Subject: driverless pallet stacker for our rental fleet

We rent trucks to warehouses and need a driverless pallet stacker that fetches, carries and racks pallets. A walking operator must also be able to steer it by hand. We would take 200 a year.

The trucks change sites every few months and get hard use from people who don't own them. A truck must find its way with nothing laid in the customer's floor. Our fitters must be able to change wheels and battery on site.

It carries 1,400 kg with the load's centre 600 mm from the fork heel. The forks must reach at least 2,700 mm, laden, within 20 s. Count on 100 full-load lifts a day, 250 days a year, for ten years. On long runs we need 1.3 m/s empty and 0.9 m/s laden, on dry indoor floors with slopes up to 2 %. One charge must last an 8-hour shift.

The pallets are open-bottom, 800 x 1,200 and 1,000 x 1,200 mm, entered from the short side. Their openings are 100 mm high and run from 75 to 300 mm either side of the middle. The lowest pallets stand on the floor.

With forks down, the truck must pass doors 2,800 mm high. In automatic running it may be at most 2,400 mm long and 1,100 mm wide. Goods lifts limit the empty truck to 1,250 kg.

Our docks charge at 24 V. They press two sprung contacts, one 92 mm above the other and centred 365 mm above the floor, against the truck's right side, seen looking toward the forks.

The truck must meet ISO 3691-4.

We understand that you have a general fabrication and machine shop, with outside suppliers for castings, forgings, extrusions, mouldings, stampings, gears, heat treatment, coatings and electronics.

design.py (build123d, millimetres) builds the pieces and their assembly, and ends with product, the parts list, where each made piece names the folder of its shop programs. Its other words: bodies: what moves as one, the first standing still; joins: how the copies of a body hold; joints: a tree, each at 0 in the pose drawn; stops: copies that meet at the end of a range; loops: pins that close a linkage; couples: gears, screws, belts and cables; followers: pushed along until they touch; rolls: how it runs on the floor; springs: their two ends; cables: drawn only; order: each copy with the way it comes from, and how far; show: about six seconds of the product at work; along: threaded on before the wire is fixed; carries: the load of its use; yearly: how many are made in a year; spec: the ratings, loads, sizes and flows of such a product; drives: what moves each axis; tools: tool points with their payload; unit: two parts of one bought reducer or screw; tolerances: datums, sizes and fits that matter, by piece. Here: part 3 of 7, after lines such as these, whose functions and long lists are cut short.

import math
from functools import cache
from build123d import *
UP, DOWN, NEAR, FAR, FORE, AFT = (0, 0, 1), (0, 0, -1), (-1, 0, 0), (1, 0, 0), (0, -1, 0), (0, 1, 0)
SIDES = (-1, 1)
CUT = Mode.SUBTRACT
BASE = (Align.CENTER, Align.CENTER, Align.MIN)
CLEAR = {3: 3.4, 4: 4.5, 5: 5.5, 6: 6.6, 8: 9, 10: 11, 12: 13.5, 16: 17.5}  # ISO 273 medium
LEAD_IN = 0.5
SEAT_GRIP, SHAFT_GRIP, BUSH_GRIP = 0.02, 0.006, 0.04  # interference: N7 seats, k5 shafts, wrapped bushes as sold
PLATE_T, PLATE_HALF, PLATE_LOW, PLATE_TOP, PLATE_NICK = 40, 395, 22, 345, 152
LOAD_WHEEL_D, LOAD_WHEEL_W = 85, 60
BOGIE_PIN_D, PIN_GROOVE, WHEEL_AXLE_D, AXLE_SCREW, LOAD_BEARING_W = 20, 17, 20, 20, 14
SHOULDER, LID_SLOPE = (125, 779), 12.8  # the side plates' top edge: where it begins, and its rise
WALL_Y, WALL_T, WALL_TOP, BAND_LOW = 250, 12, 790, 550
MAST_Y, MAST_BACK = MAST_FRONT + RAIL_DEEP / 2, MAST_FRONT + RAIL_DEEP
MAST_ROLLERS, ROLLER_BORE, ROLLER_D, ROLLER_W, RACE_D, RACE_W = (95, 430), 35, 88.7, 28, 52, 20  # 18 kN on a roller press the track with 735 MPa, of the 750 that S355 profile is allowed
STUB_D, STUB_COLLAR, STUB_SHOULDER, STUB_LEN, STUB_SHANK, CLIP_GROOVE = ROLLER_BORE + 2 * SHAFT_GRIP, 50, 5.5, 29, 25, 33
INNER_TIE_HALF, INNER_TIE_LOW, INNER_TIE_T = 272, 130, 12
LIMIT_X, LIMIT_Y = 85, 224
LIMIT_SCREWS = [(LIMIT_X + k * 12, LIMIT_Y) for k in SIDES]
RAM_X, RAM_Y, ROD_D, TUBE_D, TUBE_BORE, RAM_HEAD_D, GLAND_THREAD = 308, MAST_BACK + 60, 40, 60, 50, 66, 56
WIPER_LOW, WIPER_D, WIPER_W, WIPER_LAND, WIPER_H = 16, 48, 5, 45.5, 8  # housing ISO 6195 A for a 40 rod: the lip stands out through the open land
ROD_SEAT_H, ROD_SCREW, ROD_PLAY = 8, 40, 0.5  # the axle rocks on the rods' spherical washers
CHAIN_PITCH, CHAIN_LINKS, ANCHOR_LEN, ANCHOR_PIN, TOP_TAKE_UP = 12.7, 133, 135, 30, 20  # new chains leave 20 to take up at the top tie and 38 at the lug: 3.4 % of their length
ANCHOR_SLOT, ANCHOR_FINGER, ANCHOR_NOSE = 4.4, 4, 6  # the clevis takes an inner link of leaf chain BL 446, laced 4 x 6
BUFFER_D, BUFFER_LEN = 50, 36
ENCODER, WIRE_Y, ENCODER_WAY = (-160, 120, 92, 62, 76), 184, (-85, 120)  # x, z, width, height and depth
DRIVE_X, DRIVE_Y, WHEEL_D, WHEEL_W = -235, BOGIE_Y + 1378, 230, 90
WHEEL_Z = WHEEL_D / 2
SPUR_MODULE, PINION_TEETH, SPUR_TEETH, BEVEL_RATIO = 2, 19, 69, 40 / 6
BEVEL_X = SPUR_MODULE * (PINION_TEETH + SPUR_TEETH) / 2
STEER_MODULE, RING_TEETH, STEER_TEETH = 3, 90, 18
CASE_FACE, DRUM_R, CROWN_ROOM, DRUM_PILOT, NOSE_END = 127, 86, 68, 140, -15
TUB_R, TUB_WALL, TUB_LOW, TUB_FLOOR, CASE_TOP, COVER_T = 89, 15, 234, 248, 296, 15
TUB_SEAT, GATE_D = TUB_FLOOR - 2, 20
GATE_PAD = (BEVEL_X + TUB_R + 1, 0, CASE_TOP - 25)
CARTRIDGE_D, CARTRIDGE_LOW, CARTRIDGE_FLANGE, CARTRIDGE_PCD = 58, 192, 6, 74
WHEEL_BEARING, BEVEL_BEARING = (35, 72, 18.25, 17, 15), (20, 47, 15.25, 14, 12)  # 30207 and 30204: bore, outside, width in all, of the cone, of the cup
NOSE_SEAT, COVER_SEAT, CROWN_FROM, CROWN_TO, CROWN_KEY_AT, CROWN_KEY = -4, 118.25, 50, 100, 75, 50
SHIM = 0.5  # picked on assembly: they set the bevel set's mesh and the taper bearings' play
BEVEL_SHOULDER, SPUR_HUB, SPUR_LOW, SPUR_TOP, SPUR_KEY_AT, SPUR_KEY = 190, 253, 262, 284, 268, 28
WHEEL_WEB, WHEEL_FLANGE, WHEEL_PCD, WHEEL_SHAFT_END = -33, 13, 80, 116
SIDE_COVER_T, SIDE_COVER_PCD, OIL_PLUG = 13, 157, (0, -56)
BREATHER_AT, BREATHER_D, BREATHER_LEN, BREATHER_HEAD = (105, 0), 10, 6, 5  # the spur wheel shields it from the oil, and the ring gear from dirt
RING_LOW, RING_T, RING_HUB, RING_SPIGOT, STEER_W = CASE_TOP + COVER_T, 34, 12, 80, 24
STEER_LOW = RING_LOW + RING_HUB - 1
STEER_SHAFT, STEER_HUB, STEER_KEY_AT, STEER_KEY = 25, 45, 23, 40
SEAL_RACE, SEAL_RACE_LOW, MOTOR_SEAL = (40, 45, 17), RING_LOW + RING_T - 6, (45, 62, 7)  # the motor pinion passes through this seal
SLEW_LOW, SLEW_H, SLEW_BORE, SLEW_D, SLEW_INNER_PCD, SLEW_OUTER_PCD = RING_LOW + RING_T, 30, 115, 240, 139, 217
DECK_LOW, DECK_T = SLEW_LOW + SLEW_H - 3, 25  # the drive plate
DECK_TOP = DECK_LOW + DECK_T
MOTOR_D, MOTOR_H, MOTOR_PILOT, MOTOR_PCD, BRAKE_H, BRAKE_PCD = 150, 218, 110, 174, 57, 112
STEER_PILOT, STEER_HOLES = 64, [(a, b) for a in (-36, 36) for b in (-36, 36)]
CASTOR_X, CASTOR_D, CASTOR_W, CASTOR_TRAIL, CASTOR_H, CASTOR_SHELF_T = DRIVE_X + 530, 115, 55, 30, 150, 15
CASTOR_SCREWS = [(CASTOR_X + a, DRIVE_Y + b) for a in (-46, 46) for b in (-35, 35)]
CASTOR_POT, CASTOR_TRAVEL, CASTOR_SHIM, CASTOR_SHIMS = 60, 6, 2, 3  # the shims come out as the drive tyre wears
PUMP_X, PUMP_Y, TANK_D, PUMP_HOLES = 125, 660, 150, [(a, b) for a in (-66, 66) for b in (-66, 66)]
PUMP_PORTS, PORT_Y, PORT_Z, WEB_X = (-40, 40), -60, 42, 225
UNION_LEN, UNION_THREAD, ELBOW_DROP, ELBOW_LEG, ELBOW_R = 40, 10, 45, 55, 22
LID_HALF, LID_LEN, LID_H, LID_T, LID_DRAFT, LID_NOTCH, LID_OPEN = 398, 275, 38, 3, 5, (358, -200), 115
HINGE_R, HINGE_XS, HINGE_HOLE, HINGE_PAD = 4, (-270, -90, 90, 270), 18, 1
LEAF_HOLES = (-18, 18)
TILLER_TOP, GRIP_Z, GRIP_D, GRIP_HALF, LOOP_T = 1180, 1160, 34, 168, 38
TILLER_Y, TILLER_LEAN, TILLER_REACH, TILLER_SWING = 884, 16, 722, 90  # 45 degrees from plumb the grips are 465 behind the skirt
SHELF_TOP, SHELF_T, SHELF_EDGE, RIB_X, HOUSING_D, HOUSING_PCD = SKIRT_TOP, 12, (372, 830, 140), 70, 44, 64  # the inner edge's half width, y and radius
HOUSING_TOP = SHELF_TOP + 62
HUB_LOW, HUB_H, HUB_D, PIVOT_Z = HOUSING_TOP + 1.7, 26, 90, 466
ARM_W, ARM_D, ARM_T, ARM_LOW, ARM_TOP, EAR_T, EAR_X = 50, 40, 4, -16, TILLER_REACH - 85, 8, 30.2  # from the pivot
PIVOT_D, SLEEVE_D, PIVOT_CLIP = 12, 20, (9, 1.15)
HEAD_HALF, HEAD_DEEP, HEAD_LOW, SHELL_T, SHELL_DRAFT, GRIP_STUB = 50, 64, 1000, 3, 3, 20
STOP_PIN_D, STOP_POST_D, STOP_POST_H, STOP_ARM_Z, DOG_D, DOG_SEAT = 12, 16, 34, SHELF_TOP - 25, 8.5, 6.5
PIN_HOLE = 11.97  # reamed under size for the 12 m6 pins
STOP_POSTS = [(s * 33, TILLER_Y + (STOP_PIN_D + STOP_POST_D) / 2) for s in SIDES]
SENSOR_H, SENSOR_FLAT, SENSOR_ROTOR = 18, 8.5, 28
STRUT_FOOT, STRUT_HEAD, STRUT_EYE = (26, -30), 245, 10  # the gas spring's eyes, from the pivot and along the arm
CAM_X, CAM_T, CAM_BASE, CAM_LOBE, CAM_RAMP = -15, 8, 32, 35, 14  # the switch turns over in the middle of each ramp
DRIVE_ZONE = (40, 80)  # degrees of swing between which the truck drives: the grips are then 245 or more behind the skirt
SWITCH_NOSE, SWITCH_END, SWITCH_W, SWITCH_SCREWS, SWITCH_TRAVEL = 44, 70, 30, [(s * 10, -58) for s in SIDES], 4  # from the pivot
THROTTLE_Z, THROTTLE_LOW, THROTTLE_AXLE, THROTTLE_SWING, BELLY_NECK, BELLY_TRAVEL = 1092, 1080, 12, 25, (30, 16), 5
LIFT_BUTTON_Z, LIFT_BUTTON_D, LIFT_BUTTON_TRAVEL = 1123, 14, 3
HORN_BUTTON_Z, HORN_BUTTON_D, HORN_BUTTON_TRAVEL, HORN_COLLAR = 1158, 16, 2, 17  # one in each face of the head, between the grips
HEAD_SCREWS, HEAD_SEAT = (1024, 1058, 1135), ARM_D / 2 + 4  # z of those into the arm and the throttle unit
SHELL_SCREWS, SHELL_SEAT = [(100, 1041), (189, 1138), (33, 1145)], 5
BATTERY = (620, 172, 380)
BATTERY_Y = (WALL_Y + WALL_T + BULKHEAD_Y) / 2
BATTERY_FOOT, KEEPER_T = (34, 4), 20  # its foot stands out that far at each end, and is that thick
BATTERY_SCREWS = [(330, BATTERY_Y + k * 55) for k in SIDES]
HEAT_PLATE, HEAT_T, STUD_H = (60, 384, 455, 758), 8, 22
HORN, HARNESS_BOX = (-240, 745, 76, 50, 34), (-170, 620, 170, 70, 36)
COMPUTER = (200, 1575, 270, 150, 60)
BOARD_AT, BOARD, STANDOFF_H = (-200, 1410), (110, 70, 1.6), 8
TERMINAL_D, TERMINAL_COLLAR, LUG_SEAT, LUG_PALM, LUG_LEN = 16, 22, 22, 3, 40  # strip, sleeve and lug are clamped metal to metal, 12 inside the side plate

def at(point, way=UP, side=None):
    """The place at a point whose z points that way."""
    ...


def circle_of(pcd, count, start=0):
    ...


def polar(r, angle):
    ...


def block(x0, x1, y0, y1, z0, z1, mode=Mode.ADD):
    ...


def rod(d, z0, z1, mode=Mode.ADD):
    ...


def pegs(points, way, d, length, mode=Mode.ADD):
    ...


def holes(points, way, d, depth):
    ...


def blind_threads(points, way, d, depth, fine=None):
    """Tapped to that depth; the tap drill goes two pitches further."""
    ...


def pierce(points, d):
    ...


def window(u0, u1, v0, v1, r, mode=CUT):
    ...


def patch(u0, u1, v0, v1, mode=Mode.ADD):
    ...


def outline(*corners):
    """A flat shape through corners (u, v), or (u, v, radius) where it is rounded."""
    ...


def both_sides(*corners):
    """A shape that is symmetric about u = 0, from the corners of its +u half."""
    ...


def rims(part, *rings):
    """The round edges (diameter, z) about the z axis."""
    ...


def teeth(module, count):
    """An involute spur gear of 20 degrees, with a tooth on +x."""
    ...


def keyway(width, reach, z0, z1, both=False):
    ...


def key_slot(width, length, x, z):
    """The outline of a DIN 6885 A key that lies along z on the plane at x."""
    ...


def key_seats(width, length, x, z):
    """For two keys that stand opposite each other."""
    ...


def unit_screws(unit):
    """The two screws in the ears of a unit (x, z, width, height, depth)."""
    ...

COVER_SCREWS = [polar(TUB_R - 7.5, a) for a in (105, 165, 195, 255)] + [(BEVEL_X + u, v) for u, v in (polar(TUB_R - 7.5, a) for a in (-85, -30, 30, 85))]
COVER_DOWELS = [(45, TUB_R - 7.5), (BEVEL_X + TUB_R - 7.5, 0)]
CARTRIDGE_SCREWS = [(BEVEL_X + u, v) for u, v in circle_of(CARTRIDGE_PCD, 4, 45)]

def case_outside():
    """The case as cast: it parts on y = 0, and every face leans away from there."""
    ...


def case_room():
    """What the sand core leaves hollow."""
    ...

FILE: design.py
def make_gear_case():
    with BuildPart() as case:
        add(case_outside())
        add(case_room(), mode=CUT)
        holes([(NOSE_END - 2, 0, WHEEL_Z)], FAR, 62, 30)  # shaft seal 40 x 62 x 7
        holes([(NOSE_SEAT, 0, WHEEL_Z)], FAR, WHEEL_BEARING[1] - SEAT_GRIP, 26)
        holes([(CASE_FACE, 0, WHEEL_Z)], NEAR, DRUM_PILOT, 9)
        with Locations(at((CASE_FACE, 0, WHEEL_Z), NEAR)):  # leads the O-ring in
            Cone(DRUM_PILOT / 2 + 1, DRUM_PILOT / 2, 1, align=BASE, mode=CUT)
        holes([GATE_PAD], NEAR, 10, TUB_WALL + 3)  # filler and oil level
        blind_threads([(CASE_FACE, y, WHEEL_Z + z) for y, z in circle_of(SIDE_COVER_PCD, 6)], NEAR, 6, 14)
        holes([(BEVEL_X, 0, CASE_TOP)], DOWN, CARTRIDGE_D, CASE_TOP - WHEEL_Z - 58)
        holes([(BEVEL_X, 0, CASE_TOP)], DOWN, 92, CASE_TOP - TUB_SEAT)
        blind_threads([(x, y, TUB_SEAT) for x, y in CARTRIDGE_SCREWS], DOWN, 6, 12)
        blind_threads([(x, y, CASE_TOP) for x, y in COVER_SCREWS], DOWN, 6, 14)
        holes([(x, y, CASE_TOP) for x, y in COVER_DOWELS], DOWN, 6, 12)
    return case.part


def make_case_cover():
    with BuildPart() as cover:
        with BuildSketch():
            with Locations((BEVEL_X / 2, 0)):
                SlotCenterToCenter(BEVEL_X, 2 * TUB_R)
            Circle(RING_SPIGOT / 2, mode=CUT)
            pierce(circle_of(SLEW_INNER_PCD, 12), 8)
            pierce(COVER_SCREWS, CLEAR[6])
            pierce(COVER_DOWELS, 6)
            pierce([BREATHER_AT], BREATHER_D)  # breather plug M10 x 1
        extrude(amount=COVER_T)
        holes([(x, y, COVER_T) for x, y in COVER_SCREWS], DOWN, 11, 7)
    return cover.part


def make_side_cover():
    face, mouth = CASE_FACE, COVER_SEAT - WHEEL_BEARING[4]
    with BuildPart() as cover:
        rod(2 * DRUM_R, face, face + SIDE_COVER_T)
        rod(DRUM_PILOT - 0.12, face - 2, face)
        rod(DRUM_PILOT - 4.8, face - 6, face - 2)  # O-ring groove
        rod(DRUM_PILOT - 0.12, face - 8, face - 6)
        rod(86, mouth, face)
        rod(WHEEL_BEARING[1] - SEAT_GRIP, mouth, COVER_SEAT + SHIM, CUT)
        rod(62, mouth, face + 6, CUT)
        chamfer(rims(cover, (2 * DRUM_R, face + SIDE_COVER_T), (DRUM_PILOT - 0.12, face - 8), (WHEEL_BEARING[1] - SEAT_GRIP, mouth)), LEAD_IN)
        holes([(u, v, face) for u, v in circle_of(SIDE_COVER_PCD, 6)], UP, CLEAR[6], SIDE_COVER_T)
        holes([(*OIL_PLUG, face - 8)], UP, 10, SIDE_COVER_T + 8)
    return cover.part


def make_wheel_shaft():
    bore, wide, cone = WHEEL_BEARING[0] + SHAFT_GRIP, *WHEEL_BEARING[2:4]
    flange, shoulder = WHEEL_WEB + WHEEL_FLANGE, NOSE_SEAT + wide - cone
    with BuildPart() as shaft:
        rod(49.95, WHEEL_WEB - 10, WHEEL_WEB)
        rod(104, WHEEL_WEB, flange)
        rod(40, flange, shoulder)
        rod(bore, shoulder, WHEEL_SHAFT_END)
        chamfer(rims(shaft, (49.95, WHEEL_WEB - 10), (40, shoulder), (bore, WHEEL_SHAFT_END)), 0.8)
        holes([(u, v, WHEEL_WEB) for u, v in circle_of(WHEEL_PCD, 5)], UP, 12, WHEEL_FLANGE)
        blind_threads([(0, 0, WHEEL_SHAFT_END)], DOWN, 12, 24)
        key_seats(10, CROWN_KEY, WHEEL_BEARING[0] / 2 - 5, CROWN_KEY_AT)
    return shaft.part


def spacer_sleeve(bore, outside, z0, z1):
    with BuildPart() as spacer:
        rod(outside, z0, z1)
        rod(bore, z0, z1, CUT)
        chamfer(rims(spacer, (bore, z0), (bore, z1)), LEAD_IN)
    return spacer.part


def make_shaft_spacer():
    return spacer_sleeve(35.2, 44, NOSE_SEAT + WHEEL_BEARING[2], CROWN_FROM - SHIM)


def make_bevel_spacer():
    return spacer_sleeve(20.2, 26, BEVEL_SHOULDER + BEVEL_BEARING[3], SPUR_HUB - BEVEL_BEARING[3] - SHIM)


def make_bearing_cartridge():
    outside, wide = BEVEL_BEARING[1] - SEAT_GRIP, BEVEL_BEARING[2]
    seat, top = TUB_SEAT, TUB_SEAT + CARTRIDGE_FLANGE
    with BuildPart() as sleeve:
        rod(CARTRIDGE_D - 0.03, CARTRIDGE_LOW, seat)
        rod(88, seat, top)
        rod(41, CARTRIDGE_LOW, top, CUT)
        rod(outside, CARTRIDGE_LOW, BEVEL_SHOULDER + wide, CUT)
        rod(outside, SPUR_HUB - wide, top, CUT)
        chamfer(rims(sleeve, (CARTRIDGE_D - 0.03, CARTRIDGE_LOW), (outside, CARTRIDGE_LOW), (outside, top)), LEAD_IN)
        holes([(u, v, seat) for u, v in circle_of(CARTRIDGE_PCD, 4, 45)], UP, CLEAR[6], CARTRIDGE_FLANGE)
    return sleeve.part


def make_spur_wheel():
    with BuildPart() as wheel:
        with BuildSketch(Plane.XY.offset(SPUR_LOW)):
            add(teeth(SPUR_MODULE, SPUR_TEETH))
        extrude(amount=SPUR_TOP - SPUR_LOW)
        rod(31, SPUR_HUB, SPUR_LOW)
        rod(18, SPUR_HUB, SPUR_TOP, CUT)
        chamfer(rims(wheel, (18, SPUR_HUB), (18, SPUR_TOP)), LEAD_IN)
        keyway(6, 11.8, SPUR_HUB, SPUR_TOP, both=True)
    return wheel.part


PINION_LOW, PINION_TOP = SPUR_LOW - 1, SPUR_TOP + 11


def make_motor_pinion():
    with BuildPart() as pinion:
        with BuildSketch(Plane.XY.offset(PINION_LOW)):
            add(teeth(SPUR_MODULE, PINION_TEETH))
        extrude(amount=SPUR_TOP + 1 - PINION_LOW)
        rod(30, PINION_LOW, PINION_TOP)
        rod(16, PINION_LOW, PINION_TOP, CUT)
        chamfer(rims(pinion, (16, PINION_LOW), (16, PINION_TOP)), LEAD_IN)
        keyway(5, 10.3, PINION_LOW, PINION_TOP)
    return pinion.part


def make_ring_gear():
    with BuildPart() as gear:
        with BuildSketch(Plane.XY.offset(RING_HUB)):
            add(teeth(STEER_MODULE, RING_TEETH))
        extrude(amount=RING_T - RING_HUB)
        rod(160, 0, RING_HUB)
        holes([(u, v, 0) for u, v in circle_of(SLEW_INNER_PCD, 12)], UP, CLEAR[8], RING_T)
        rod(RING_SPIGOT - 0.04, -8, 0)
        rod(SLEW_BORE - 0.04, RING_T, RING_T + 8)
        rod(48, -8, RING_T + 8, CUT)
        rod(MOTOR_SEAL[1], RING_T, RING_T + 8, CUT)  # shaft seal 45 x 62 x 7
        chamfer(rims(gear, (RING_SPIGOT - 0.04, -8), (SLEW_BORE - 0.04, RING_T + 8), (MOTOR_SEAL[1], RING_T + 8)), LEAD_IN)
    return gear.part


def make_steering_pinion():
    with BuildPart() as pinion:
        with BuildSketch():
            add(teeth(STEER_MODULE, STEER_TEETH))
        extrude(amount=STEER_W)
        rod(44, STEER_W, STEER_HUB)
        rod(STEER_SHAFT, 0, STEER_HUB, CUT)
        chamfer(rims(pinion, (STEER_SHAFT, 0), (STEER_SHAFT, STEER_HUB)), LEAD_IN)
        keyway(8, 15.8, 0, STEER_HUB)
    return pinion.part


# ---- Tiller


def make_tiller_housing():
    low = SHELF_TOP - 5
    with BuildPart() as housing:
        rod(HOUSING_D - 0.3, low, SHELF_TOP)
        rod(80, SHELF_TOP, SHELF_TOP + 8)
        rod(HOUSING_D, SHELF_TOP, HOUSING_TOP)
        rod(28, low, HOUSING_TOP, CUT)  # flanged bushes 25 x 28
        chamfer(rims(housing, (28, low), (28, HOUSING_TOP), (HOUSING_D - 0.3, low)), LEAD_IN)
        holes([(u, v, SHELF_TOP) for u, v in circle_of(HOUSING_PCD, 4, 45)], UP, CLEAR[6], 8)
    return housing.part


SENSOR_TOP = SHELF_TOP - SHELF_T - STOP_POST_H


def make_tiller_shaft():
    collar, top = SHELF_TOP - 6.5, HUB_LOW + HUB_H
    with BuildPart() as shaft:
        rod(19.95, SENSOR_TOP - SENSOR_H, STOP_ARM_Z)
        rod(48, STOP_ARM_Z - 11, STOP_ARM_Z + 11)
        rod(40, STOP_ARM_Z, collar)
        rod(24.95, collar, top)
        rod(10, SENSOR_TOP - SENSOR_H, top, CUT)  # the tiller's cables run inside
        chamfer(rims(shaft, (24.95, top), (19.95, SENSOR_TOP - SENSOR_H)), 0.8)
        block(-10, 10, SENSOR_FLAT, 12, SENSOR_TOP - SENSOR_H, SENSOR_TOP + 1, CUT)  # it turns the angle sensor's rotor
        holes([(0, -24, STOP_ARM_Z)], AFT, PIN_HOLE, 16)
        holes([(0, DOG_SEAT, HUB_LOW + HUB_H / 2)], AFT, DOG_D, 10)  # the set screw's dog carries the torque
    return shaft.part


def make_swivel_stop_post():
    with BuildPart() as post:
        rod(STOP_POST_D, 0, STOP_POST_H)
        blind_threads([(0, 0, 0)], UP, 5, 10)
    return post.part


def make_tiller_hub():
    with BuildPart() as hub:
        rod(HUB_D, 0, HUB_H)
        rod(25, 0, HUB_H, CUT)
        chamfer(rims(hub, (25, 0), (HUB_D, 0)), 0.8)
        holes([(0, HUB_D / 2, HUB_H / 2)], FORE, 12, HUB_D / 2)
    return hub.part


def on_ear(point, swing):
    """Where a point (y, z) of the arm lies on the ears, the tiller being pulled down by that angle."""
    return tuple(Vector(point).rotate(Axis.Z, TILLER_LEAN - swing))[:2]


STOP_REACH = (ARM_D + STOP_PIN_D) / 2
TILLER_STOPS = [on_ear((-STOP_REACH, 40), 0), on_ear((STOP_REACH, 36), TILLER_SWING)]  # the arm meets one upright, the other lowered
EAR_OUT = EAR_X + EAR_T / 2


def make_tiller_ear():
    low = HUB_LOW + HUB_H - PIVOT_Z
    with BuildPart() as ear:
        with BuildSketch(Plane.YZ):
            add(outline((-28, low), (28, low), (56, -28, 20), (56, -2, 12), (-22, 47, 12), (-49, 47, 12), (-49, -52, 12)))
            pierce(TILLER_STOPS, PIN_HOLE)
            pierce([(0, 0)], PIVOT_D)
            pierce([STRUT_FOOT], 6)
            pierce([on_ear(p, TILLER_SWING / 2) for p in SWITCH_SCREWS], CLEAR[4])
        extrude(amount=EAR_T / 2, both=True)
    return ear.part


def make_tiller_pin():
    shank, (groove, wide) = PIVOT_D - 0.02, PIVOT_CLIP  # f7, as the bushes ask
    with BuildPart() as pin:
        rod(16, -EAR_OUT - 3, -EAR_OUT)
        rod(PIVOT_D + 0.04, -EAR_OUT, EAR_T - EAR_OUT - 1)  # tight in the near ear, so that it doesn't turn
        rod(shank, -EAR_OUT, EAR_OUT + 4)
        rod(shank, EAR_OUT + 0.2, EAR_OUT + 0.2 + wide, CUT)
        rod(groove, EAR_OUT + 0.2, EAR_OUT + 0.2 + wide)  # DIN 6799 groove
        chamfer(rims(pin, (shank, EAR_OUT + 4), (16, -EAR_OUT - 3)), 0.8)
    return pin.part


def make_tiller_arm():
    with BuildPart() as arm:
        with BuildSketch(Plane.XY.offset(ARM_LOW)):
            RectangleRounded(ARM_W, ARM_D, ARM_T + 2)
            RectangleRounded(ARM_W - 2 * ARM_T, ARM_D - 2 * ARM_T, 2, mode=CUT)
        extrude(amount=ARM_TOP - ARM_LOW)
        holes([(-ARM_W / 2, 0, 0)], FAR, SLEEVE_D, ARM_W)
        holes([(ARM_W / 2, 0, STRUT_HEAD)], NEAR, CLEAR[6], ARM_T)  # room for the tip of the gas spring's screw
        holes([(0, -ARM_D / 2, z - GRIP_Z + TILLER_REACH) for z in HEAD_SCREWS[:2]], AFT, 5, ARM_D)
    return arm.part


def make_tiller_sleeve():
    """Its bevels take the welds, which are dressed flush."""
    with BuildPart() as sleeve:
        rod(SLEEVE_D - 0.1, -ARM_W / 2, ARM_W / 2)
        chamfer(sleeve.edges().filter_by(GeomType.CIRCLE), 2)
        rod(14, -ARM_W / 2, ARM_W / 2, CUT)  # flanged bushes 12 x 14
    return sleeve.part


def make_spring_boss():
    with BuildPart() as boss:
        rod(20, ARM_W / 2, EAR_OUT)
        rod(6, ARM_W / 2, EAR_OUT, CUT)
    return boss.part

def make_tiller_cam():
    """Its lobe holds the switch in while the tiller is in the drive zone."""
    edge = lambda r, swing: polar(r, swing - TILLER_SWING / 2 - 90)
    lobe, base = ([swing + k * s * CAM_RAMP / 2 for s, swing in zip(SIDES, DRIVE_ZONE)] for k in SIDES)
    with BuildPart() as cam:
        with BuildSketch(Plane.YZ):
            with BuildLine():
                ThreePointArc(edge(CAM_LOBE, lobe[0]), edge(CAM_LOBE, sum(lobe) / 2), edge(CAM_LOBE, lobe[1]))
                for top, foot, end in zip(lobe, base, (-8, TILLER_SWING + 8)):
                    Line(edge(CAM_LOBE, top), edge(CAM_BASE, foot))
                    ThreePointArc(edge(CAM_BASE, foot), edge(CAM_BASE, (foot + end) / 2), edge(CAM_BASE, end))
                    Polyline(edge(CAM_BASE, end), (edge(CAM_BASE, end)[0], ARM_LOW), (0, ARM_LOW))
            make_face()
        extrude(amount=CAM_T / 2, both=True)
    return cam.part


@cache
def shell_body(inset):
    """Half of the tiller's head with its two loops, from the parting plane forward: its outside, or its inside one wall further in."""
    loops = both_sides((HEAD_HALF - 10, 1004), (150, 1026, 130), (216, 1110, 70), (206, TILLER_TOP, 20), (GRIP_HALF, TILLER_TOP, 12), (GRIP_HALF, 1112, 40), (128, 1068, 40), (HEAD_HALF - 10, 1061))
    head = both_sides((HEAD_HALF, HEAD_LOW, 12), (HEAD_HALF, TILLER_TOP + 6, 12))
    with BuildPart() as body:
        for shape, deep in ((loops, LOOP_T / 2), (head, HEAD_DEEP / 2)):
            with BuildSketch(Plane.XZ):
                add(shape)
                offset(amount=-inset, kind=Kind.INTERSECTION)
            extrude(amount=deep - inset, taper=SHELL_DRAFT)
            fillet(body.edges().group_by(Axis.Y)[0], 8 - inset)
    return body.part


def cones(points, d, y0, y1, mode=Mode.ADD):
    """Bosses or their pockets at (x, z), that widen forward from y0 to y1."""
    with Locations(*[at((x, -y0, z), FORE) for x, z in points]):
        Cone(d / 2, d / 2 + (y1 - y0) * math.tan(math.radians(1)), y1 - y0, align=BASE, mode=mode)


@cache
def shell_pockets():
    """For the screws' heads on one side and their nuts on the other, so that both halves are the same piece."""
    with BuildPart() as pockets:
        cones(SHELL_SCREWS, 8, SHELL_SEAT, HEAD_DEEP / 2)
        cones([(0, z) for z in HEAD_SCREWS], 11.5, HEAD_SEAT, HEAD_DEEP / 2)
        with BuildSketch(Plane.XZ.offset(SHELL_SEAT)):
            with Locations(*[(-x, z) for x, z in SHELL_SCREWS]):
                RegularPolygon(3.6, 6, major_radius=False)
        extrude(amount=HEAD_DEEP / 2 - SHELL_SEAT, taper=-1)
    return pockets.part


def make_tiller_shell():
    bosses = [(s * x, z) for s in SIDES for x, z in SHELL_SCREWS]
    with BuildPart() as shell:
        cones(bosses, 13, 0, HEAD_DEEP / 2)
        cones([(0, z) for z in HEAD_SCREWS], 17, ARM_D / 2, HEAD_DEEP / 2)
        add(shell_body(0), mode=Mode.INTERSECT)
        add(shell_body(0) - shell_body(SHELL_T))
        add(shell_pockets(), mode=CUT)
        holes([(x, 0, z) for x, z in bosses], FORE, CLEAR[4], SHELL_SEAT)
        holes([(0, -ARM_D / 2, z) for z in HEAD_SCREWS], FORE, CLEAR[5], HEAD_SEAT - ARM_D / 2)
        holes([(0, -ARM_D / 2, HORN_BUTTON_Z)], FORE, HORN_BUTTON_D + 0.6, HEAD_DEEP / 2)
        for z, wide, deep in ((HEAD_LOW, ARM_W, ARM_D), (TILLER_TOP + 6, *BELLY_NECK)):  # notches for the arm and the belly button
            with BuildSketch(Plane.XY.offset(z)):
                add(both_sides((wide / 2 + 0.2, -deep / 2 - 0.2, 2), (wide / 2 + 1.4, 1)))
            extrude(amount=10, both=True, mode=CUT)
        for s in SIDES:
            holes([(s * (HEAD_HALF - 6), 0, THROTTLE_Z)], (s, 0, 0), THROTTLE_AXLE + 0.4, 8)
            holes([(s * (HEAD_HALF - 6), 0, LIFT_BUTTON_Z)], (s, 0, 0), LIFT_BUTTON_D + 0.6, 8)
            holes([(s * (HEAD_HALF - 6), 0, GRIP_Z)], (s, 0, 0), GRIP_STUB + 0.3, GRIP_HALF - HEAD_HALF + 12)
    return shell.part


def make_tiller_grip():
    low, top = HEAD_HALF + 0.3, GRIP_HALF - 0.3
    with BuildPart() as grip:
        rod(GRIP_D, low, top)
        rod(GRIP_STUB, HEAD_HALF - 9, GRIP_HALF + 9)
        chamfer(rims(grip, (GRIP_STUB, HEAD_HALF - 9), (GRIP_STUB, GRIP_HALF + 9), (GRIP_D, low), (GRIP_D, top)), 0.8)
    return grip.part


# ---- Standard parts

CAP_HEAD = {3: 5.5, 4: 7, 5: 8.5, 6: 10, 8: 13, 10: 16, 12: 18}
HEXAGON = {4: (7, 2.8, 3.2), 5: (8, 3.5, 4.7), 6: (10, 4, 5.2), 8: (13, 5.3, 6.8), 10: (16, 6.4, 8.4), 12: (18, 7.5, 10.8), 16: (24, 10, 14.8)}  # across flats, bolt head, nut
BUTTON_HEAD = {3: (5.7, 1.65), 4: (7.6, 2.2), 5: (9.5, 2.75), 6: (10.5, 3.3), 8: (14, 4.4)}
SHOULDER_SCREWS = {8: (6, 11, 13, 5.5), 12: (10, 16, 18, 8)}  # thread, its length, head, its height
NUT_H = HEXAGON[16][2]


def hexagon(flats, z0, z1, mode=Mode.ADD):
    with BuildSketch() as section:
        RegularPolygon(flats / 2, 6, major_radius=False)
    extrude(Pos(0, 0, z0) * section.sketch, amount=z1 - z0, dir=UP, mode=mode)


@cache
def cap_screw(d, length):
    with BuildPart() as screw:
        rod(d, -length, 0)
        rod(CAP_HEAD[d], 0, d)
        hexagon(0.8 * d, 0.45 * d, d, CUT)
    return screw.part


@cache
def hex_bolt(d, length):
    with BuildPart() as bolt:
        rod(d, -length, 0)
        hexagon(HEXAGON[d][0], 0, HEXAGON[d][1])
    return bolt.part


@cache
def button_screw(d, length):
    across, high = BUTTON_HEAD[d]
    with BuildPart() as screw:
        rod(d, -length, 0)
        rod(across, 0, high)
        fillet(rims(screw, (across, high)), 0.8 * high)
        hexagon(0.6 * d, 0.4 * high, high, CUT)
    return screw.part


@cache
def set_screw(d, length):
    with BuildPart() as screw:
        rod(d, -length, 0)
        hexagon(d / 2, -d / 2, 0, CUT)
    return screw.part


@cache
def shoulder_screw(d, length):
    """ISO 7379, with its shoulder's seat on z = 0."""
    thread_d, thread_len, head, high = SHOULDER_SCREWS[d]
    with BuildPart() as screw:
        rod(thread_d, -thread_len, 0)
        rod(d, 0, length)
        rod(head, length, length + high)
        hexagon(d / 2, length + 0.4 * high, length + high, CUT)
    return screw.part


@cache
def sunk_screw(d, length):
    with BuildPart() as screw:
        rod(d, -length, 0)
        with Locations((0, 0, -0.62 * d)):
            Cone(d / 2, 1.12 * d, 0.62 * d, align=BASE)
        hexagon(0.6 * d, -0.4 * d, 0, CUT)
    return screw.part


def make_dog_screw():
    with BuildPart() as screw:
        rod(DOG_D - 0.1, 0, 6.2)
        rod(12, 6.2, 25)
        hexagon(6, 20, 25, CUT)
    return screw.part


@cache
def nut(d):
    with BuildPart() as body:
        hexagon(HEXAGON[d][0], 0, HEXAGON[d][2])
        rod(d, 0, HEXAGON[d][2], CUT)
    return body.part


@cache
def clinch_nut(d, shank, across, high):
    with BuildPart() as body:
        rod(shank, -0.9, 0)
        rod(across, 0, high)
        rod(d, -0.9, high, CUT)
    return body.part


@cache
def ring(bore, outside, wide):
    """A washer, a shim, a sleeve, or one ring of a bearing."""
    with BuildPart() as body:
        rod(outside, 0, wide)
        rod(bore, 0, wide, CUT)
    return body.part


@cache
def dowel(d, length):
    with BuildPart() as pin:
        rod(d, 0, length)
        chamfer(pin.edges().filter_by(GeomType.CIRCLE), d / 10)
    return pin.part


@cache
def parallel_key(width, high, length):
    with BuildPart() as key:
        extrude(key_slot(width, length, 0, 0), amount=high, dir=FAR)
    return key.part


@cache
def flanged_bush(bore, outside, length, flange, lip):
    with BuildPart() as bush:
        rod(outside + BUSH_GRIP, lip - length, 0)
        rod(flange, 0, lip)
        rod(bore, lip - length, lip, CUT)
    return bush.part


@cache
def grommet(hole, wall):
    with BuildPart() as bush:
        rod(hole + 4, -wall - 1.5, 1.5)
        rod(hole + 4, -wall, 0, CUT)
        rod(hole, -wall, 0)
        rod(hole - 3, -wall - 1.5, 1.5, CUT)
    return bush.part


@cache
def o_ring(bore, cord):
    with BuildPart() as seal:
        Torus((bore + cord) / 2, cord / 2)
    return seal.part


@cache
def lip_seal(bore, outside, wide):
    """A U-cup or shaft seal, open toward +z; its free lip is narrower than the shaft."""
    r, w = bore / 2, (outside - bore) / 2
    with BuildPart() as seal:
        with BuildSketch(Plane.XZ):
            Polygon((r + 0.1 * w, 0), (r + w, 0), (r + w, wide), (r + 0.75 * w, wide), (r + 0.5 * w, 0.45 * wide), (r + 0.25 * w, wide), (r - 0.12 * w, wide), (r - 0.12 * w, 0.7 * wide), align=None)
        revolve(axis=Axis.Z)
    return seal.part


def make_rod_wiper():
    r = ROD_D / 2
    with BuildPart() as wiper:
        with BuildSketch(Plane.XZ):
            Polygon((r + 0.5, 0), (WIPER_D / 2, 0), (WIPER_D / 2, WIPER_W), (r + 2.2, WIPER_W), (r + 0.5, WIPER_H), (r - 0.4, WIPER_H), (r - 0.4, WIPER_H - 1), (r + 0.5, WIPER_W - 1), align=None)
        revolve(axis=Axis.Z)
    return wiper.part


@cache
def taper_ring(bearing, cone):
    """The cup of a taper roller bearing, its back on z = 0, or the cone with its rollers."""
    bore, outside, wide, cone_w, cup_w = bearing
    small, large = (bore + 0.66 * (outside - bore)) / 2, (bore + 0.86 * (outside - bore)) / 2
    rib = (bore + 0.42 * (outside - bore)) / 2
    race = lambda z: small + (large - small) * z / cup_w - 0.03
    with BuildPart() as body:
        with BuildSketch(Plane.XZ):
            if cone:
                Polygon((bore / 2, wide - cone_w), (race(wide - cone_w), wide - cone_w), (race(cup_w), cup_w), (rib, cup_w + 1.5), (rib, wide), (bore / 2, wide), align=None)
            else:
                Polygon((small, 0), (outside / 2, 0), (outside / 2, cup_w), (large, cup_w), align=None)
        revolve(axis=Axis.Z)
    return body.part


def make_stub_circlip():
    with BuildPart() as clip:
        with BuildSketch():
            with Locations((0, 0.8)):
                Circle(19.6)
            patch(-7, 7, -21.3, -9)
            Circle(CLIP_GROOVE / 2, mode=CUT)
            patch(-2.3, 2.3, -23, 0, CUT)
            pierce([(s * 4.7, -18.7) for s in SIDES], 2.5)
        extrude(amount=1.5)
    return clip.part


def make_pivot_clip():
    groove = PIVOT_CLIP[0]
    with BuildPart() as clip:
        with BuildSketch():
            Circle(18.5 / 2)
            Circle(groove / 2, mode=CUT)
            patch(-0.42 * groove, 0.42 * groove, 0, 10, CUT)
        extrude(amount=1.1)
    return clip.part


SEAT_CONE = [(7.1, 2.75), (11, 5)]  # DIN 6319: 120 degrees, for a ball of radius 17


def make_rod_seat():
    with BuildPart() as seat:
        with BuildSketch(Plane.XZ):
            Polygon((7.1, 0), (12, 0), (12, 5), *reversed(SEAT_CONE), align=None)
        revolve(axis=Axis.Z)
    return seat.part


def make_rod_washer():
    r, z = SEAT_CONE[0]
    with BuildPart() as washer:
        with Locations((0, 0, z - r * math.tan(math.radians(30)) + 17 / math.sin(math.radians(60)))):
            Sphere(17)
        rod(24, 0, ROD_SEAT_H, Mode.INTERSECT)
        rod(13, 0, ROD_SEAT_H, CUT)
    return washer.part


def make_terminal_lug():
    with BuildPart() as lug:
        with BuildSketch():
            window(-8.5, 8.5, -10, 20, 6, Mode.ADD)
            Circle(8.4 / 2, mode=CUT)
        extrude(amount=LUG_PALM)
        pegs([(0, 16, 6)], AFT, 12, LUG_LEN - 16)
    return lug.part


def make_board_standoff():
    with BuildPart() as standoff:
        hexagon(5.5, 0, STANDOFF_H)
        rod(3, -5, 0)
        rod(3, 2, STANDOFF_H, CUT)
    return standoff.part




def make_load_wheel():
    with BuildPart() as wheel:
        rod(LOAD_WHEEL_D, -LOAD_WHEEL_W / 2, LOAD_WHEEL_W / 2)
        fillet(wheel.edges().filter_by(GeomType.CIRCLE), 2)
        rod(41, -LOAD_WHEEL_W / 2, LOAD_WHEEL_W / 2, CUT)
        for s in SIDES:
            rod(47 - SEAT_GRIP, s * (LOAD_WHEEL_W / 2 - LOAD_BEARING_W), s * LOAD_WHEEL_W / 2, CUT)  # bearing 6204
    return wheel.part


def make_mast_roller():
    side = (ROLLER_W - RACE_W) / 2
    with BuildPart() as roller:
        rod(ROLLER_D, -side, RACE_W + side)
        rod(RACE_D + 0.1, 0, RACE_W, CUT)
        rod(RACE_D + 12, -side, 0, CUT)
        rod(RACE_D + 12, RACE_W, RACE_W + side, CUT)
    return roller.part


def make_drive_wheel():
    with BuildPart() as wheel:
        rod(190, -WHEEL_W / 2, WHEEL_W / 2)
        rod(174, WHEEL_WEB, WHEEL_W / 2, CUT)
        rod(50, -WHEEL_W / 2, WHEEL_WEB, CUT)
        holes([(u, v, WHEEL_WEB) for u, v in circle_of(WHEEL_PCD, 5)], DOWN, CLEAR[12], 12)
    return wheel.part


def make_drive_tyre():
    with BuildPart() as tyre:
        rod(WHEEL_D, -WHEEL_W / 2, WHEEL_W / 2)
        fillet(tyre.edges().filter_by(GeomType.CIRCLE), 8)
        rod(190, -WHEEL_W / 2, WHEEL_W / 2, CUT)
    return tyre.part


def make_castor_plate():
    with BuildPart() as plate:
        with BuildSketch(Plane.XY.offset(CASTOR_H)):
            RectangleRounded(116, 94, 10)
            pierce([(x - CASTOR_X, y - DRIVE_Y) for x, y in CASTOR_SCREWS], CLEAR[10])
        extrude(amount=-8)
        rod(CASTOR_POT, CASTOR_H, CASTOR_H + 100)  # the pot of its spring
        hexagon(24, CASTOR_H + 100, CASTOR_H + 112)  # sets the preload
        rod(40.1, CASTOR_H - 8, CASTOR_H + 40, CUT)
        rod(46.2, CASTOR_H + 40, CASTOR_H + 60, CUT)
    return plate.part


def make_castor_plunger():
    top = CASTOR_H - 22
    with BuildPart() as plunger:
        rod(24, top - 9, top)
        rod(70, top, CASTOR_H - 8 - CASTOR_TRAVEL)
        rod(40, top, CASTOR_H + 40)
        rod(46, CASTOR_H + 40, CASTOR_H + 48)
    return plunger.part


def make_castor_fork():
    top = CASTOR_H - 22
    with BuildPart() as fork:
        with BuildSketch(Plane.YZ):
            add(outline((-36, top), (-36, top - 14), (CASTOR_TRAIL - 14, CASTOR_D / 2 - 20, 14), (CASTOR_TRAIL + 20, CASTOR_D / 2 - 20, 14), (42, top)))
        extrude(amount=CASTOR_W / 2 + 7, both=True)
        block(-CASTOR_W / 2 - 1, CASTOR_W / 2 + 1, -60, 70, 0, top - 9, CUT)
        rod(24.1, top - 9, top, CUT)
        pegs([(-CASTOR_W / 2 - 7, CASTOR_TRAIL, CASTOR_D / 2)], FAR, 20, CASTOR_W + 14)
    return fork.part


def make_castor_wheel():
    with BuildPart() as wheel:
        rod(CASTOR_D, -CASTOR_W / 2, CASTOR_W / 2)
        fillet(wheel.edges().filter_by(GeomType.CIRCLE), 5)
        rod(36, -CASTOR_W / 2 - 0.8, CASTOR_W / 2 + 0.8)
        rod(20.1, -CASTOR_W, CASTOR_W, CUT)
    return wheel.part


def make_slewing_inner_ring():
    with BuildPart() as body:
        rod(177.9, 0, SLEW_H - 2)
        rod(SLEW_BORE, 0, SLEW_H, CUT)
        holes([(u, v, 0) for u, v in circle_of(SLEW_INNER_PCD, 12)], UP, CLEAR[8], SLEW_H)
        holes([(u, v, SLEW_H - 11) for u, v in circle_of(SLEW_INNER_PCD, 12)], UP, 14, 10)
    return body.part


def make_slewing_outer_ring():
    with BuildPart() as body:
        rod(SLEW_D, 2, SLEW_H)
        rod(178, 2, SLEW_H, CUT)
        holes([(u, v, 2) for u, v in circle_of(SLEW_OUTER_PCD, 12, 15)], UP, 8, SLEW_H)
    return body.part


def make_breather_plug():
    with BuildPart() as plug:
        rod(BREATHER_D, -BREATHER_LEN, 0)
        hexagon(13, 0, BREATHER_HEAD)
        rod(6, -BREATHER_LEN, BREATHER_HEAD, CUT)  # the porous disc in this bore isn't drawn
    return plug.part


def make_crown_wheel():
    with BuildPart() as crown:
        with BuildSketch(Plane.XZ):
            Polygon((17.5, CROWN_FROM), (30, CROWN_FROM), (30, 58), (64, 64), (64, 75.5), (42, 79.5), (42, 73), (26, 73), (26, CROWN_TO - 6), (24, CROWN_TO), (17.5, CROWN_TO), align=None)
        revolve(axis=Axis.Z)
        keyway(10, 20.8, CROWN_FROM, CROWN_TO, both=True)
    return crown.part


def make_bevel_pinion():
    with BuildPart() as pinion:
        with BuildSketch(Plane.XZ):
            Polygon((0, WHEEL_Z + 42), (8, WHEEL_Z + 42), (12, WHEEL_Z + 64), (12, WHEEL_Z + 68), (14, WHEEL_Z + 68), (14, BEVEL_SHOULDER - SHIM), (10 + SHAFT_GRIP / 2, BEVEL_SHOULDER - SHIM), (10 + SHAFT_GRIP / 2, SPUR_HUB - 1), (9, SPUR_HUB - 1), (9, SPUR_TOP - 1), (0, SPUR_TOP - 1), align=None)
        revolve(axis=Axis.Z)
        rod(8, SPUR_TOP - 19, SPUR_TOP, CUT)
        key_seats(6, SPUR_KEY, 5.5, SPUR_KEY_AT)
    return pinion.part


MOTOR_TOP = DECK_TOP + MOTOR_H


def make_traction_motor():
    with BuildPart() as motor:
        rod(MOTOR_PILOT - 0.05, -5, 0)
        rod(196, 0, 12)
        rod(MOTOR_D, 12, MOTOR_H)
        with Locations((0, 0, MOTOR_H / 2)), PolarLocations(MOTOR_D / 2, 12):  # cooling ribs
            Box(12, 4, MOTOR_H - 60)
        block(-40, 40, -MOTOR_D / 2 - 22, -MOTOR_D / 2 + 12, MOTOR_H - 45, MOTOR_H - 10)
        pegs([(x, -MOTOR_D / 2 - 11, MOTOR_H - 10) for x in (-25, 0, 25)], UP, 8, 14)  # studs U, V and W
        rod(100, 20, MOTOR_H - 20, CUT)
        rod(SEAL_RACE[0] + 0.1, -5, 20, CUT)
        rod(20.1, 20, MOTOR_H, CUT)
        holes([(u, v, 0) for u, v in circle_of(MOTOR_PCD, 4, 45)], UP, CLEAR[8], 12)
        holes([(u, v, MOTOR_H) for u, v in circle_of(BRAKE_PCD, 3, 90)], DOWN, 6, 16)
    return motor.part


def make_traction_motor_rotor():
    with BuildPart() as rotor:
        rod(16, PINION_LOW + 1, PINION_TOP)
        rod(35, PINION_TOP, SEAL_RACE_LOW)
        rod(SEAL_RACE[0] + 0.03, SEAL_RACE_LOW, DECK_TOP + 20.1)
        rod(98.5, DECK_TOP + 20.1, MOTOR_TOP - 20.1)
        rod(20, MOTOR_TOP - 21, MOTOR_TOP + 34)
        rod(6, PINION_LOW, PINION_LOW + 17, CUT)
        extrude(key_slot(5, 25, 5, PINION_LOW + 18), amount=5, dir=FAR, mode=CUT)
        extrude(key_slot(6, 20, 6.5, MOTOR_TOP + 19), amount=6, dir=FAR, mode=CUT)
    return rotor.part


def make_brake_body():
    screws = [(u, v, 0) for u, v in circle_of(BRAKE_PCD, 3, 90)]
    with BuildPart() as brake:
        rod(128, 0, BRAKE_H)
        rod(128, 9, 18, CUT)
        pegs(screws, UP, 10, 20)
        rod(36, 0, BRAKE_H, CUT)
        holes(screws, UP, 6.4, BRAKE_H)
    return brake.part


def make_brake_disc():
    with BuildPart() as disc:
        rod(98, 9.05, 17.95)
        rod(34, 9.05, 29)
        rod(20, 9, 29, CUT)
        keyway(6, 12.8, 9, 29)
    return disc.part


def make_steering_gearmotor():
    with BuildPart() as motor:
        rod(STEER_PILOT - 0.05, -DECK_T, 0)
        block(-45, 45, -45, 45, 0, 10)
        rod(80, 10, 90)
        with BuildSketch(Plane.XY.offset(90)):
            RectangleRounded(60, 60, 6)
        extrude(amount=100)
        rod(56, 190, 212)  # absolute encoder
        pegs([(0, -26, 120), (0, -26, 200)], FORE, 14, 20)  # plugs
        rod(30.1, -DECK_T, 5, CUT)
        holes([(u, v, 0) for u, v in STEER_HOLES], UP, CLEAR[8], 10)
    return motor.part


def make_steering_output_shaft():
    with BuildPart() as shaft:
        rod(STEER_SHAFT, 1, STEER_HUB)
        rod(30, STEER_HUB, DECK_TOP + 4.9 - STEER_LOW)
        rod(10, 0, 23, CUT)
        extrude(key_slot(8, STEER_KEY, STEER_SHAFT / 2 - 4, STEER_KEY_AT), amount=8, dir=FAR, mode=CUT)
    return shaft.part


def make_pump_unit():
    with BuildPart() as pump:
        rod(TANK_D, -300, 0)
        fillet(rims(pump, (TANK_D, -300)), 15)
        block(-78, 78, -78, 88, 0, 12)
        block(-55, 55, PORT_Y, 60, 12, 72)  # manifold with check, relief and lowering valves
        rod(114, 72, 272)
        fillet(rims(pump, (114, 272)), 8)
        pegs([(55, 0, PORT_Z)], FAR, 38, 55)  # the lowering valve's coil
        pegs([(0, 74, 12)], UP, 24, 30)  # filler and breather
        pegs([(k * 22, -30, 272) for k in SIDES], UP, 8, 14)
        holes([(u, v, 0) for u, v in PUMP_HOLES], UP, CLEAR[8], 12)
        holes([(x, PORT_Y, PORT_Z) for x in PUMP_PORTS], AFT, 18, 14)
    return pump.part


def make_hose_union():
    with BuildPart() as union:
        rod(18, -12, 0)
        rod(24, 0, 6)
        hexagon(22, 6, 16)
        rod(18, 16, UNION_LEN)  # 24 degree cone end 12L, ISO 8434-1
        rod(8, -12, UNION_LEN, CUT)
    return union.part


def make_hose_elbow():
    """A swivel nut, a swept tube, and along x the ferrule that is crimped on the hose."""
    with BuildPart() as elbow:
        with BuildLine(Plane.XZ) as way:
            FilletPolyline((0, UNION_THREAD), (0, ELBOW_DROP), (ELBOW_LEG, ELBOW_DROP), radius=ELBOW_R)
        with BuildSketch(Plane.XY.offset(UNION_THREAD)):
            Circle(6)
            Circle(4, mode=CUT)
        sweep(path=way.line)
        hexagon(22, 0, 16)
        rod(18, 0, UNION_THREAD, CUT)
        rod(8, 0, 16, CUT)
        pegs([(ELBOW_LEG, 0, ELBOW_DROP)], NEAR, 19, 28)
        holes([(ELBOW_LEG, 0, ELBOW_DROP)], NEAR, 8, 28)
    return elbow.part


def make_chain_anchor():
    with BuildPart() as anchor:
        rod(16, -ANCHOR_LEN, 0)
        with BuildSketch(Plane.YZ):
            add(both_sides((10, 0), (10, ANCHOR_PIN + ANCHOR_NOSE, 9)))
        extrude(amount=13, both=True)
        for s in SIDES:
            block(s * ANCHOR_FINGER / 2, s * (ANCHOR_FINGER / 2 + ANCHOR_SLOT), -10, 10, 20, 40, CUT)  # for the chain's leaves
        pegs([(-15, 0, ANCHOR_PIN)], FAR, 5, 30)
    return anchor.part


def make_mast_buffer():
    with BuildPart() as buffer:
        rod(BUFFER_D, 0, BUFFER_LEN)
        fillet(rims(buffer, (BUFFER_D, BUFFER_LEN)), 6)
        rod(10, -16, 0)
    return buffer.part


def gas_spring_eye():
    pegs([(0.1 - STRUT_EYE / 2, 0, 0)], FAR, 16, STRUT_EYE - 0.2)
    rod(8, 0, 20)
    holes([(-STRUT_EYE / 2, 0, 0)], FAR, 8.1, STRUT_EYE)


def make_gas_spring_tube():
    with BuildPart() as tube:
        gas_spring_eye()
        rod(18, 20, 162)
        rod(8.1, 26, 162, CUT)
    return tube.part


def make_gas_spring_rod():
    with BuildPart() as plunger:
        gas_spring_eye()
        rod(8, 20, 157)
    return plunger.part


def hinge_leaf(way, knuckles):
    """A leaf that reaches up or down from the pin, which is the x axis."""
    with BuildPart() as leaf:
        block(-30, 30, -HINGE_R, 2 - HINGE_R, way * 4.5, way * 28)
        for x0, x1 in knuckles:
            pegs([(x0, 0, 0)], FAR, 2 * HINGE_R - 0.2, x1 - x0)
            block(x0, x1, -HINGE_R, 2 - HINGE_R, 0, way * 5)
        holes([(x, 0, way * HINGE_HOLE) for x in LEAF_HOLES], FORE, CLEAR[4], HINGE_R)
    return leaf.part


def make_fixed_hinge_leaf():
    with BuildPart() as leaf:
        add(hinge_leaf(-1, [(-30, -10.2), (10.2, 30)]))
        pegs([(-30, 0, 0)], FAR, 4, 60)
        with Locations(Rot(LID_SLOPE + LID_DRAFT - LID_OPEN, 0, 0)):  # the open lid lies on these stops
            for s in SIDES:
                block(s * 10.2, s * 30, 2 - HINGE_R, 1, 0, 11)
    return leaf.part


def make_moving_hinge_leaf():
    with BuildPart() as leaf:
        add(hinge_leaf(1, [(-10, 10)]))
        holes([(-30, 0, 0)], FAR, 4.1, 60)
    return leaf.part


def make_hinge_pad():
    with BuildPart() as pad:
        with BuildSketch():
            Rectangle(60, 20)
            pierce([(x, 0) for x in LEAF_HOLES], CLEAR[4])
        extrude(amount=HINGE_PAD)
    return pad.part


# ---- Bought units: electrics


def make_battery():
    long, deep, high = BATTERY
    with BuildPart() as battery:
        Box(long, deep, high, align=BASE)
        fillet(battery.edges().filter_by(Axis.Z), 6)
        block(-long / 2 - BATTERY_FOOT[0], long / 2 + BATTERY_FOOT[0], 12 - deep / 2, deep / 2 - 12, 0, BATTERY_FOOT[1])
        for s in SIDES:  # lifting eyes
            block(s * (long / 2 - 8), s * (long / 2 - 2), -30, 30, high, high + 45)
            holes([(s * (long / 2 - 9), 0, high + 22)], (s, 0, 0), 26, 8)
        block(-2, 68, -20, 20, high, high + 34)  # plug, 320 A
        holes([(x, y - BATTERY_Y, 0) for x, y in BATTERY_SCREWS], UP, CLEAR[8], BATTERY_FOOT[1])
    return battery.part


def eared_case(unit):
    """A case on a base with two screw ears."""
    x, _, wide, high, deep = unit
    with BuildPart() as case:
        with BuildSketch():
            RectangleRounded(wide, high, 3)
            pierce([(u - x, 0) for u, _ in unit_screws(unit)], CLEAR[5])
        extrude(amount=3)
        with BuildSketch():
            RectangleRounded(wide - 26, high, 4)
        extrude(amount=deep)
    return case.part


@cache
def power_unit(unit, studs, d=8):
    """A controller, contactor or fuse holder with its terminal studs, and a barrier between each two."""
    pitch = (unit[2] - 28) / studs
    with BuildPart() as body:
        add(eared_case(unit))
        with Locations((0, 0, unit[4])):
            with GridLocations(pitch, 0, studs, 1):
                Cylinder(d / 2, STUD_H, align=BASE)
            with GridLocations(pitch, 0, studs - 1, 1):
                Box(2, 28, STUD_H - 6, align=BASE)
    return body.part


def make_horn():
    with BuildPart() as horn:
        add(eared_case(HORN))
        rod(36, HORN[4] - 8, HORN[4], CUT)
    return horn.part


def make_height_encoder():
    with BuildPart() as encoder:
        add(eared_case(ENCODER))
        pegs([(0, ENCODER[3] / 2, WALL_Y - WIRE_Y)], AFT, 12, 6)  # the wire's nozzle
    return encoder.part


def make_navigation_computer():
    _, _, wide, high, deep = COMPUTER
    with BuildPart() as computer:
        add(eared_case(COMPUTER))
        with Locations((0, 0, deep)), GridLocations(14, 0, 16, 1):  # fins
            Box(8, high, 20, mode=CUT)
    return computer.part


def make_mast_limit_switch():
    with BuildPart() as switch:
        block(-18, 18, MAST_BACK + INNER_TIE_T + 5 - LIMIT_Y, 12, -14, 0)
        holes([(x - LIMIT_X, 0, 0) for x, _ in LIMIT_SCREWS], DOWN, CLEAR[4], 14)
    return switch.part


def make_fork_tip_sensor():
    with BuildPart() as sensor:
        rod(18, -30, 12)
        hexagon(22, 0, 4)
    return sensor.part


def make_pallet_sensor():
    with BuildPart() as sensor:
        rod(18, 2 - PLATE_T, 20)
        hexagon(22, 0, 4)
    return sensor.part


def make_tiller_sensor():
    with BuildPart() as sensor:
        block(-44, 44, -22, 22, -4, 0)
        rod(44, -SENSOR_H, 0)
        rod(SENSOR_ROTOR + 0.1, -SENSOR_H, 0, CUT)
        holes([(x, y - TILLER_Y, 0) for x, y in STOP_POSTS], DOWN, CLEAR[5], 4)
    return sensor.part


def make_tiller_sensor_rotor():
    with BuildPart() as rotor:
        with BuildSketch():
            Circle(10)
            patch(-10, 10, SENSOR_FLAT + 0.03, 10, CUT)
        bore = extrude(amount=-SENSOR_H, mode=Mode.PRIVATE)
        rod(SENSOR_ROTOR, -SENSOR_H, 0)
        add(bore, mode=CUT)
    return rotor.part


def make_tiller_switch():
    """Its plunger points up, at the pivot."""
    near = EAR_T / 2 - EAR_X
    with BuildPart() as switch:
        block(near, CAM_X + 8, -SWITCH_W / 2, SWITCH_W / 2, -SWITCH_END, -SWITCH_NOSE)
        holes([(CAM_X, 0, -SWITCH_NOSE)], DOWN, 7.1, 12)
        holes([(CAM_X, 0, -SWITCH_NOSE - 12)], DOWN, 10.2, 2 + SWITCH_TRAVEL + 0.5)
        holes([(near, y, z) for y, z in SWITCH_SCREWS], FAR, 4, 10)
    return switch.part


def make_tiller_switch_plunger():
    collar = -SWITCH_NOSE - 12.5
    with BuildPart() as plunger:
        rod(7, collar, -CAM_BASE - 3.5)
        rod(10, collar - 2, collar)
        with Locations((0, 0, -CAM_BASE - 3.5)):
            Sphere(3.5)
    return plunger.part


BELLY_LOW, BELLY_COLLAR, BUTTON_COLLAR = TILLER_TOP + 7 + BELLY_TRAVEL, GRIP_Z + 6, 24


def butterfly_lug(lean=0):
    """It ends the butterfly's swing."""
    return Plane.YZ * Pos(0, THROTTLE_Z) * Rot(0, 0, lean) * outline((-2, 0), (2, 0), (2, 15), (-2, 15))


def make_throttle_unit():
    wide, deep = BELLY_NECK[0] / 2 - 1, BELLY_NECK[1] / 2
    with BuildPart() as throttle:
        block(-24, 24, -ARM_D / 2, ARM_D / 2, THROTTLE_LOW, BELLY_COLLAR + 10)
        pegs([(-42, 0, LIFT_BUTTON_Z)], FAR, 22, 84)
        holes([(-25, 0, THROTTLE_Z)], FAR, THROTTLE_AXLE + 0.1, 50)
        for lean in (THROTTLE_SWING * k / 2 for k in range(-2, 3)):
            extrude(butterfly_lug(lean), amount=5.1, both=True, mode=CUT)
        with BuildSketch(Plane.YZ), Locations((0, THROTTLE_Z)):
            add(both_sides((0.5, 0), polar(17, 90 - THROTTLE_SWING)[:2], (1, 17)))
        extrude(amount=5.1, both=True, mode=CUT)
        block(-wide - 0.1, wide + 0.1, -deep - 0.1, deep + 0.1, BELLY_COLLAR, BELLY_COLLAR + 10, CUT)
        block(-wide - 3, wide + 3, -deep - 3, deep + 3, BELLY_COLLAR - 3 - BELLY_TRAVEL, BELLY_COLLAR, CUT)
        for s in SIDES:
            holes([(s * BUTTON_COLLAR, 0, LIFT_BUTTON_Z)], (s, 0, 0), LIFT_BUTTON_D + 0.1, 20)
            holes([(s * BUTTON_COLLAR, 0, LIFT_BUTTON_Z)], (-s, 0, 0), LIFT_BUTTON_D + 3, 2 + LIFT_BUTTON_TRAVEL)
            holes([(0, s * HORN_COLLAR, HORN_BUTTON_Z)], (0, s, 0), HORN_BUTTON_D + 0.1, ARM_D / 2)
            holes([(0, s * HORN_COLLAR, HORN_BUTTON_Z)], (0, -s, 0), HORN_BUTTON_D + 3, 2 + HORN_BUTTON_TRAVEL)
            holes([(0, s * ARM_D / 2, HEAD_SCREWS[2])], (0, -s, 0), 5, 8)
    return throttle.part


def make_throttle_butterfly():
    with BuildPart() as butterfly:
        pegs([(-HEAD_HALF - 8, 0, THROTTLE_Z)], FAR, THROTTLE_AXLE, 2 * HEAD_HALF + 16)
        extrude(butterfly_lug(), amount=5, both=True)
        with BuildSketch(Plane.XZ):
            for s in SIDES:
                window(s * (HEAD_HALF + 3), s * 104, THROTTLE_Z - 16, THROTTLE_Z + 10, 6, Mode.ADD)
        extrude(amount=9, both=True)
    return butterfly.part


def make_belly_button():
    wide, deep = BELLY_NECK[0] / 2 - 1, BELLY_NECK[1] / 2
    with BuildPart() as button:
        with BuildSketch(Plane.XY.offset(BELLY_LOW)):
            RectangleRounded(64, 44, 12)
        extrude(amount=12)
        fillet(button.edges().group_by(Axis.Z)[-1], 6)
        block(-wide, wide, -deep, deep, BELLY_COLLAR, BELLY_LOW)
        block(-wide - 2, wide + 2, -deep - 2, deep + 2, BELLY_COLLAR - 3, BELLY_COLLAR)
    return button.part


def make_lift_button():
    with BuildPart() as button:
        rod(LIFT_BUTTON_D, BUTTON_COLLAR, HEAD_HALF + 7)
        fillet(rims(button, (LIFT_BUTTON_D, HEAD_HALF + 7)), 2)
        rod(LIFT_BUTTON_D + 2, BUTTON_COLLAR - 2, BUTTON_COLLAR)
    return button.part


def make_horn_button():
    top = HEAD_DEEP / 2 + HORN_BUTTON_TRAVEL + 2
    with BuildPart() as button:
        rod(HORN_BUTTON_D, HORN_COLLAR, top)
        fillet(rims(button, (HORN_BUTTON_D, top)), 2)
        rod(HORN_BUTTON_D + 2, HORN_COLLAR - 2, HORN_COLLAR)
    return button.part


def panel_stem(deep):
    """The M22 x 1.5 thread behind a panel, and the contacts behind it."""
    rod(22, -12, 0)
    rod(20, -deep, -12)


def make_stop_button():
    with BuildPart() as button:
        panel_stem(47)
        rod(29.5, 0, 11)
        rod(18, 11, 20)
        rod(40, 20, 39)
        fillet(rims(button, (40, 39)), 9.5)
    return button.part

def make_key_switch():
    with BuildPart() as switch:
        panel_stem(47)
        rod(29.5, 0, 14)
        block(-11, 11, -1.2, 1.2, 14, 36)
    return switch.part


@cache
def panel_dome(high):
    """A signal lamp or sounder."""
    with BuildPart() as dome:
        panel_stem(40)
        rod(29, 0, high)
        fillet(rims(dome, (29, high)), 5)
    return dome.part


def make_aerial():
    with BuildPart() as aerial:
        panel_stem(20)
        rod(28, 0, 12)
        with Locations((0, 0, 12)):
            Cone(7, 2.5, 205, align=BASE)
    return aerial.part


@cache
def cable_gland(d, *ways):
    """Its seal has a way of that diameter at each x."""
    with BuildPart() as gland:
        rod(22, -10, 0)
        hexagon(26, 0, 4)
        rod(25, 4, 24)
        fillet(rims(gland, (25, 24)), 4)
        holes([(x, 0, -10) for x in ways], UP, d, 34)
    return gland.part
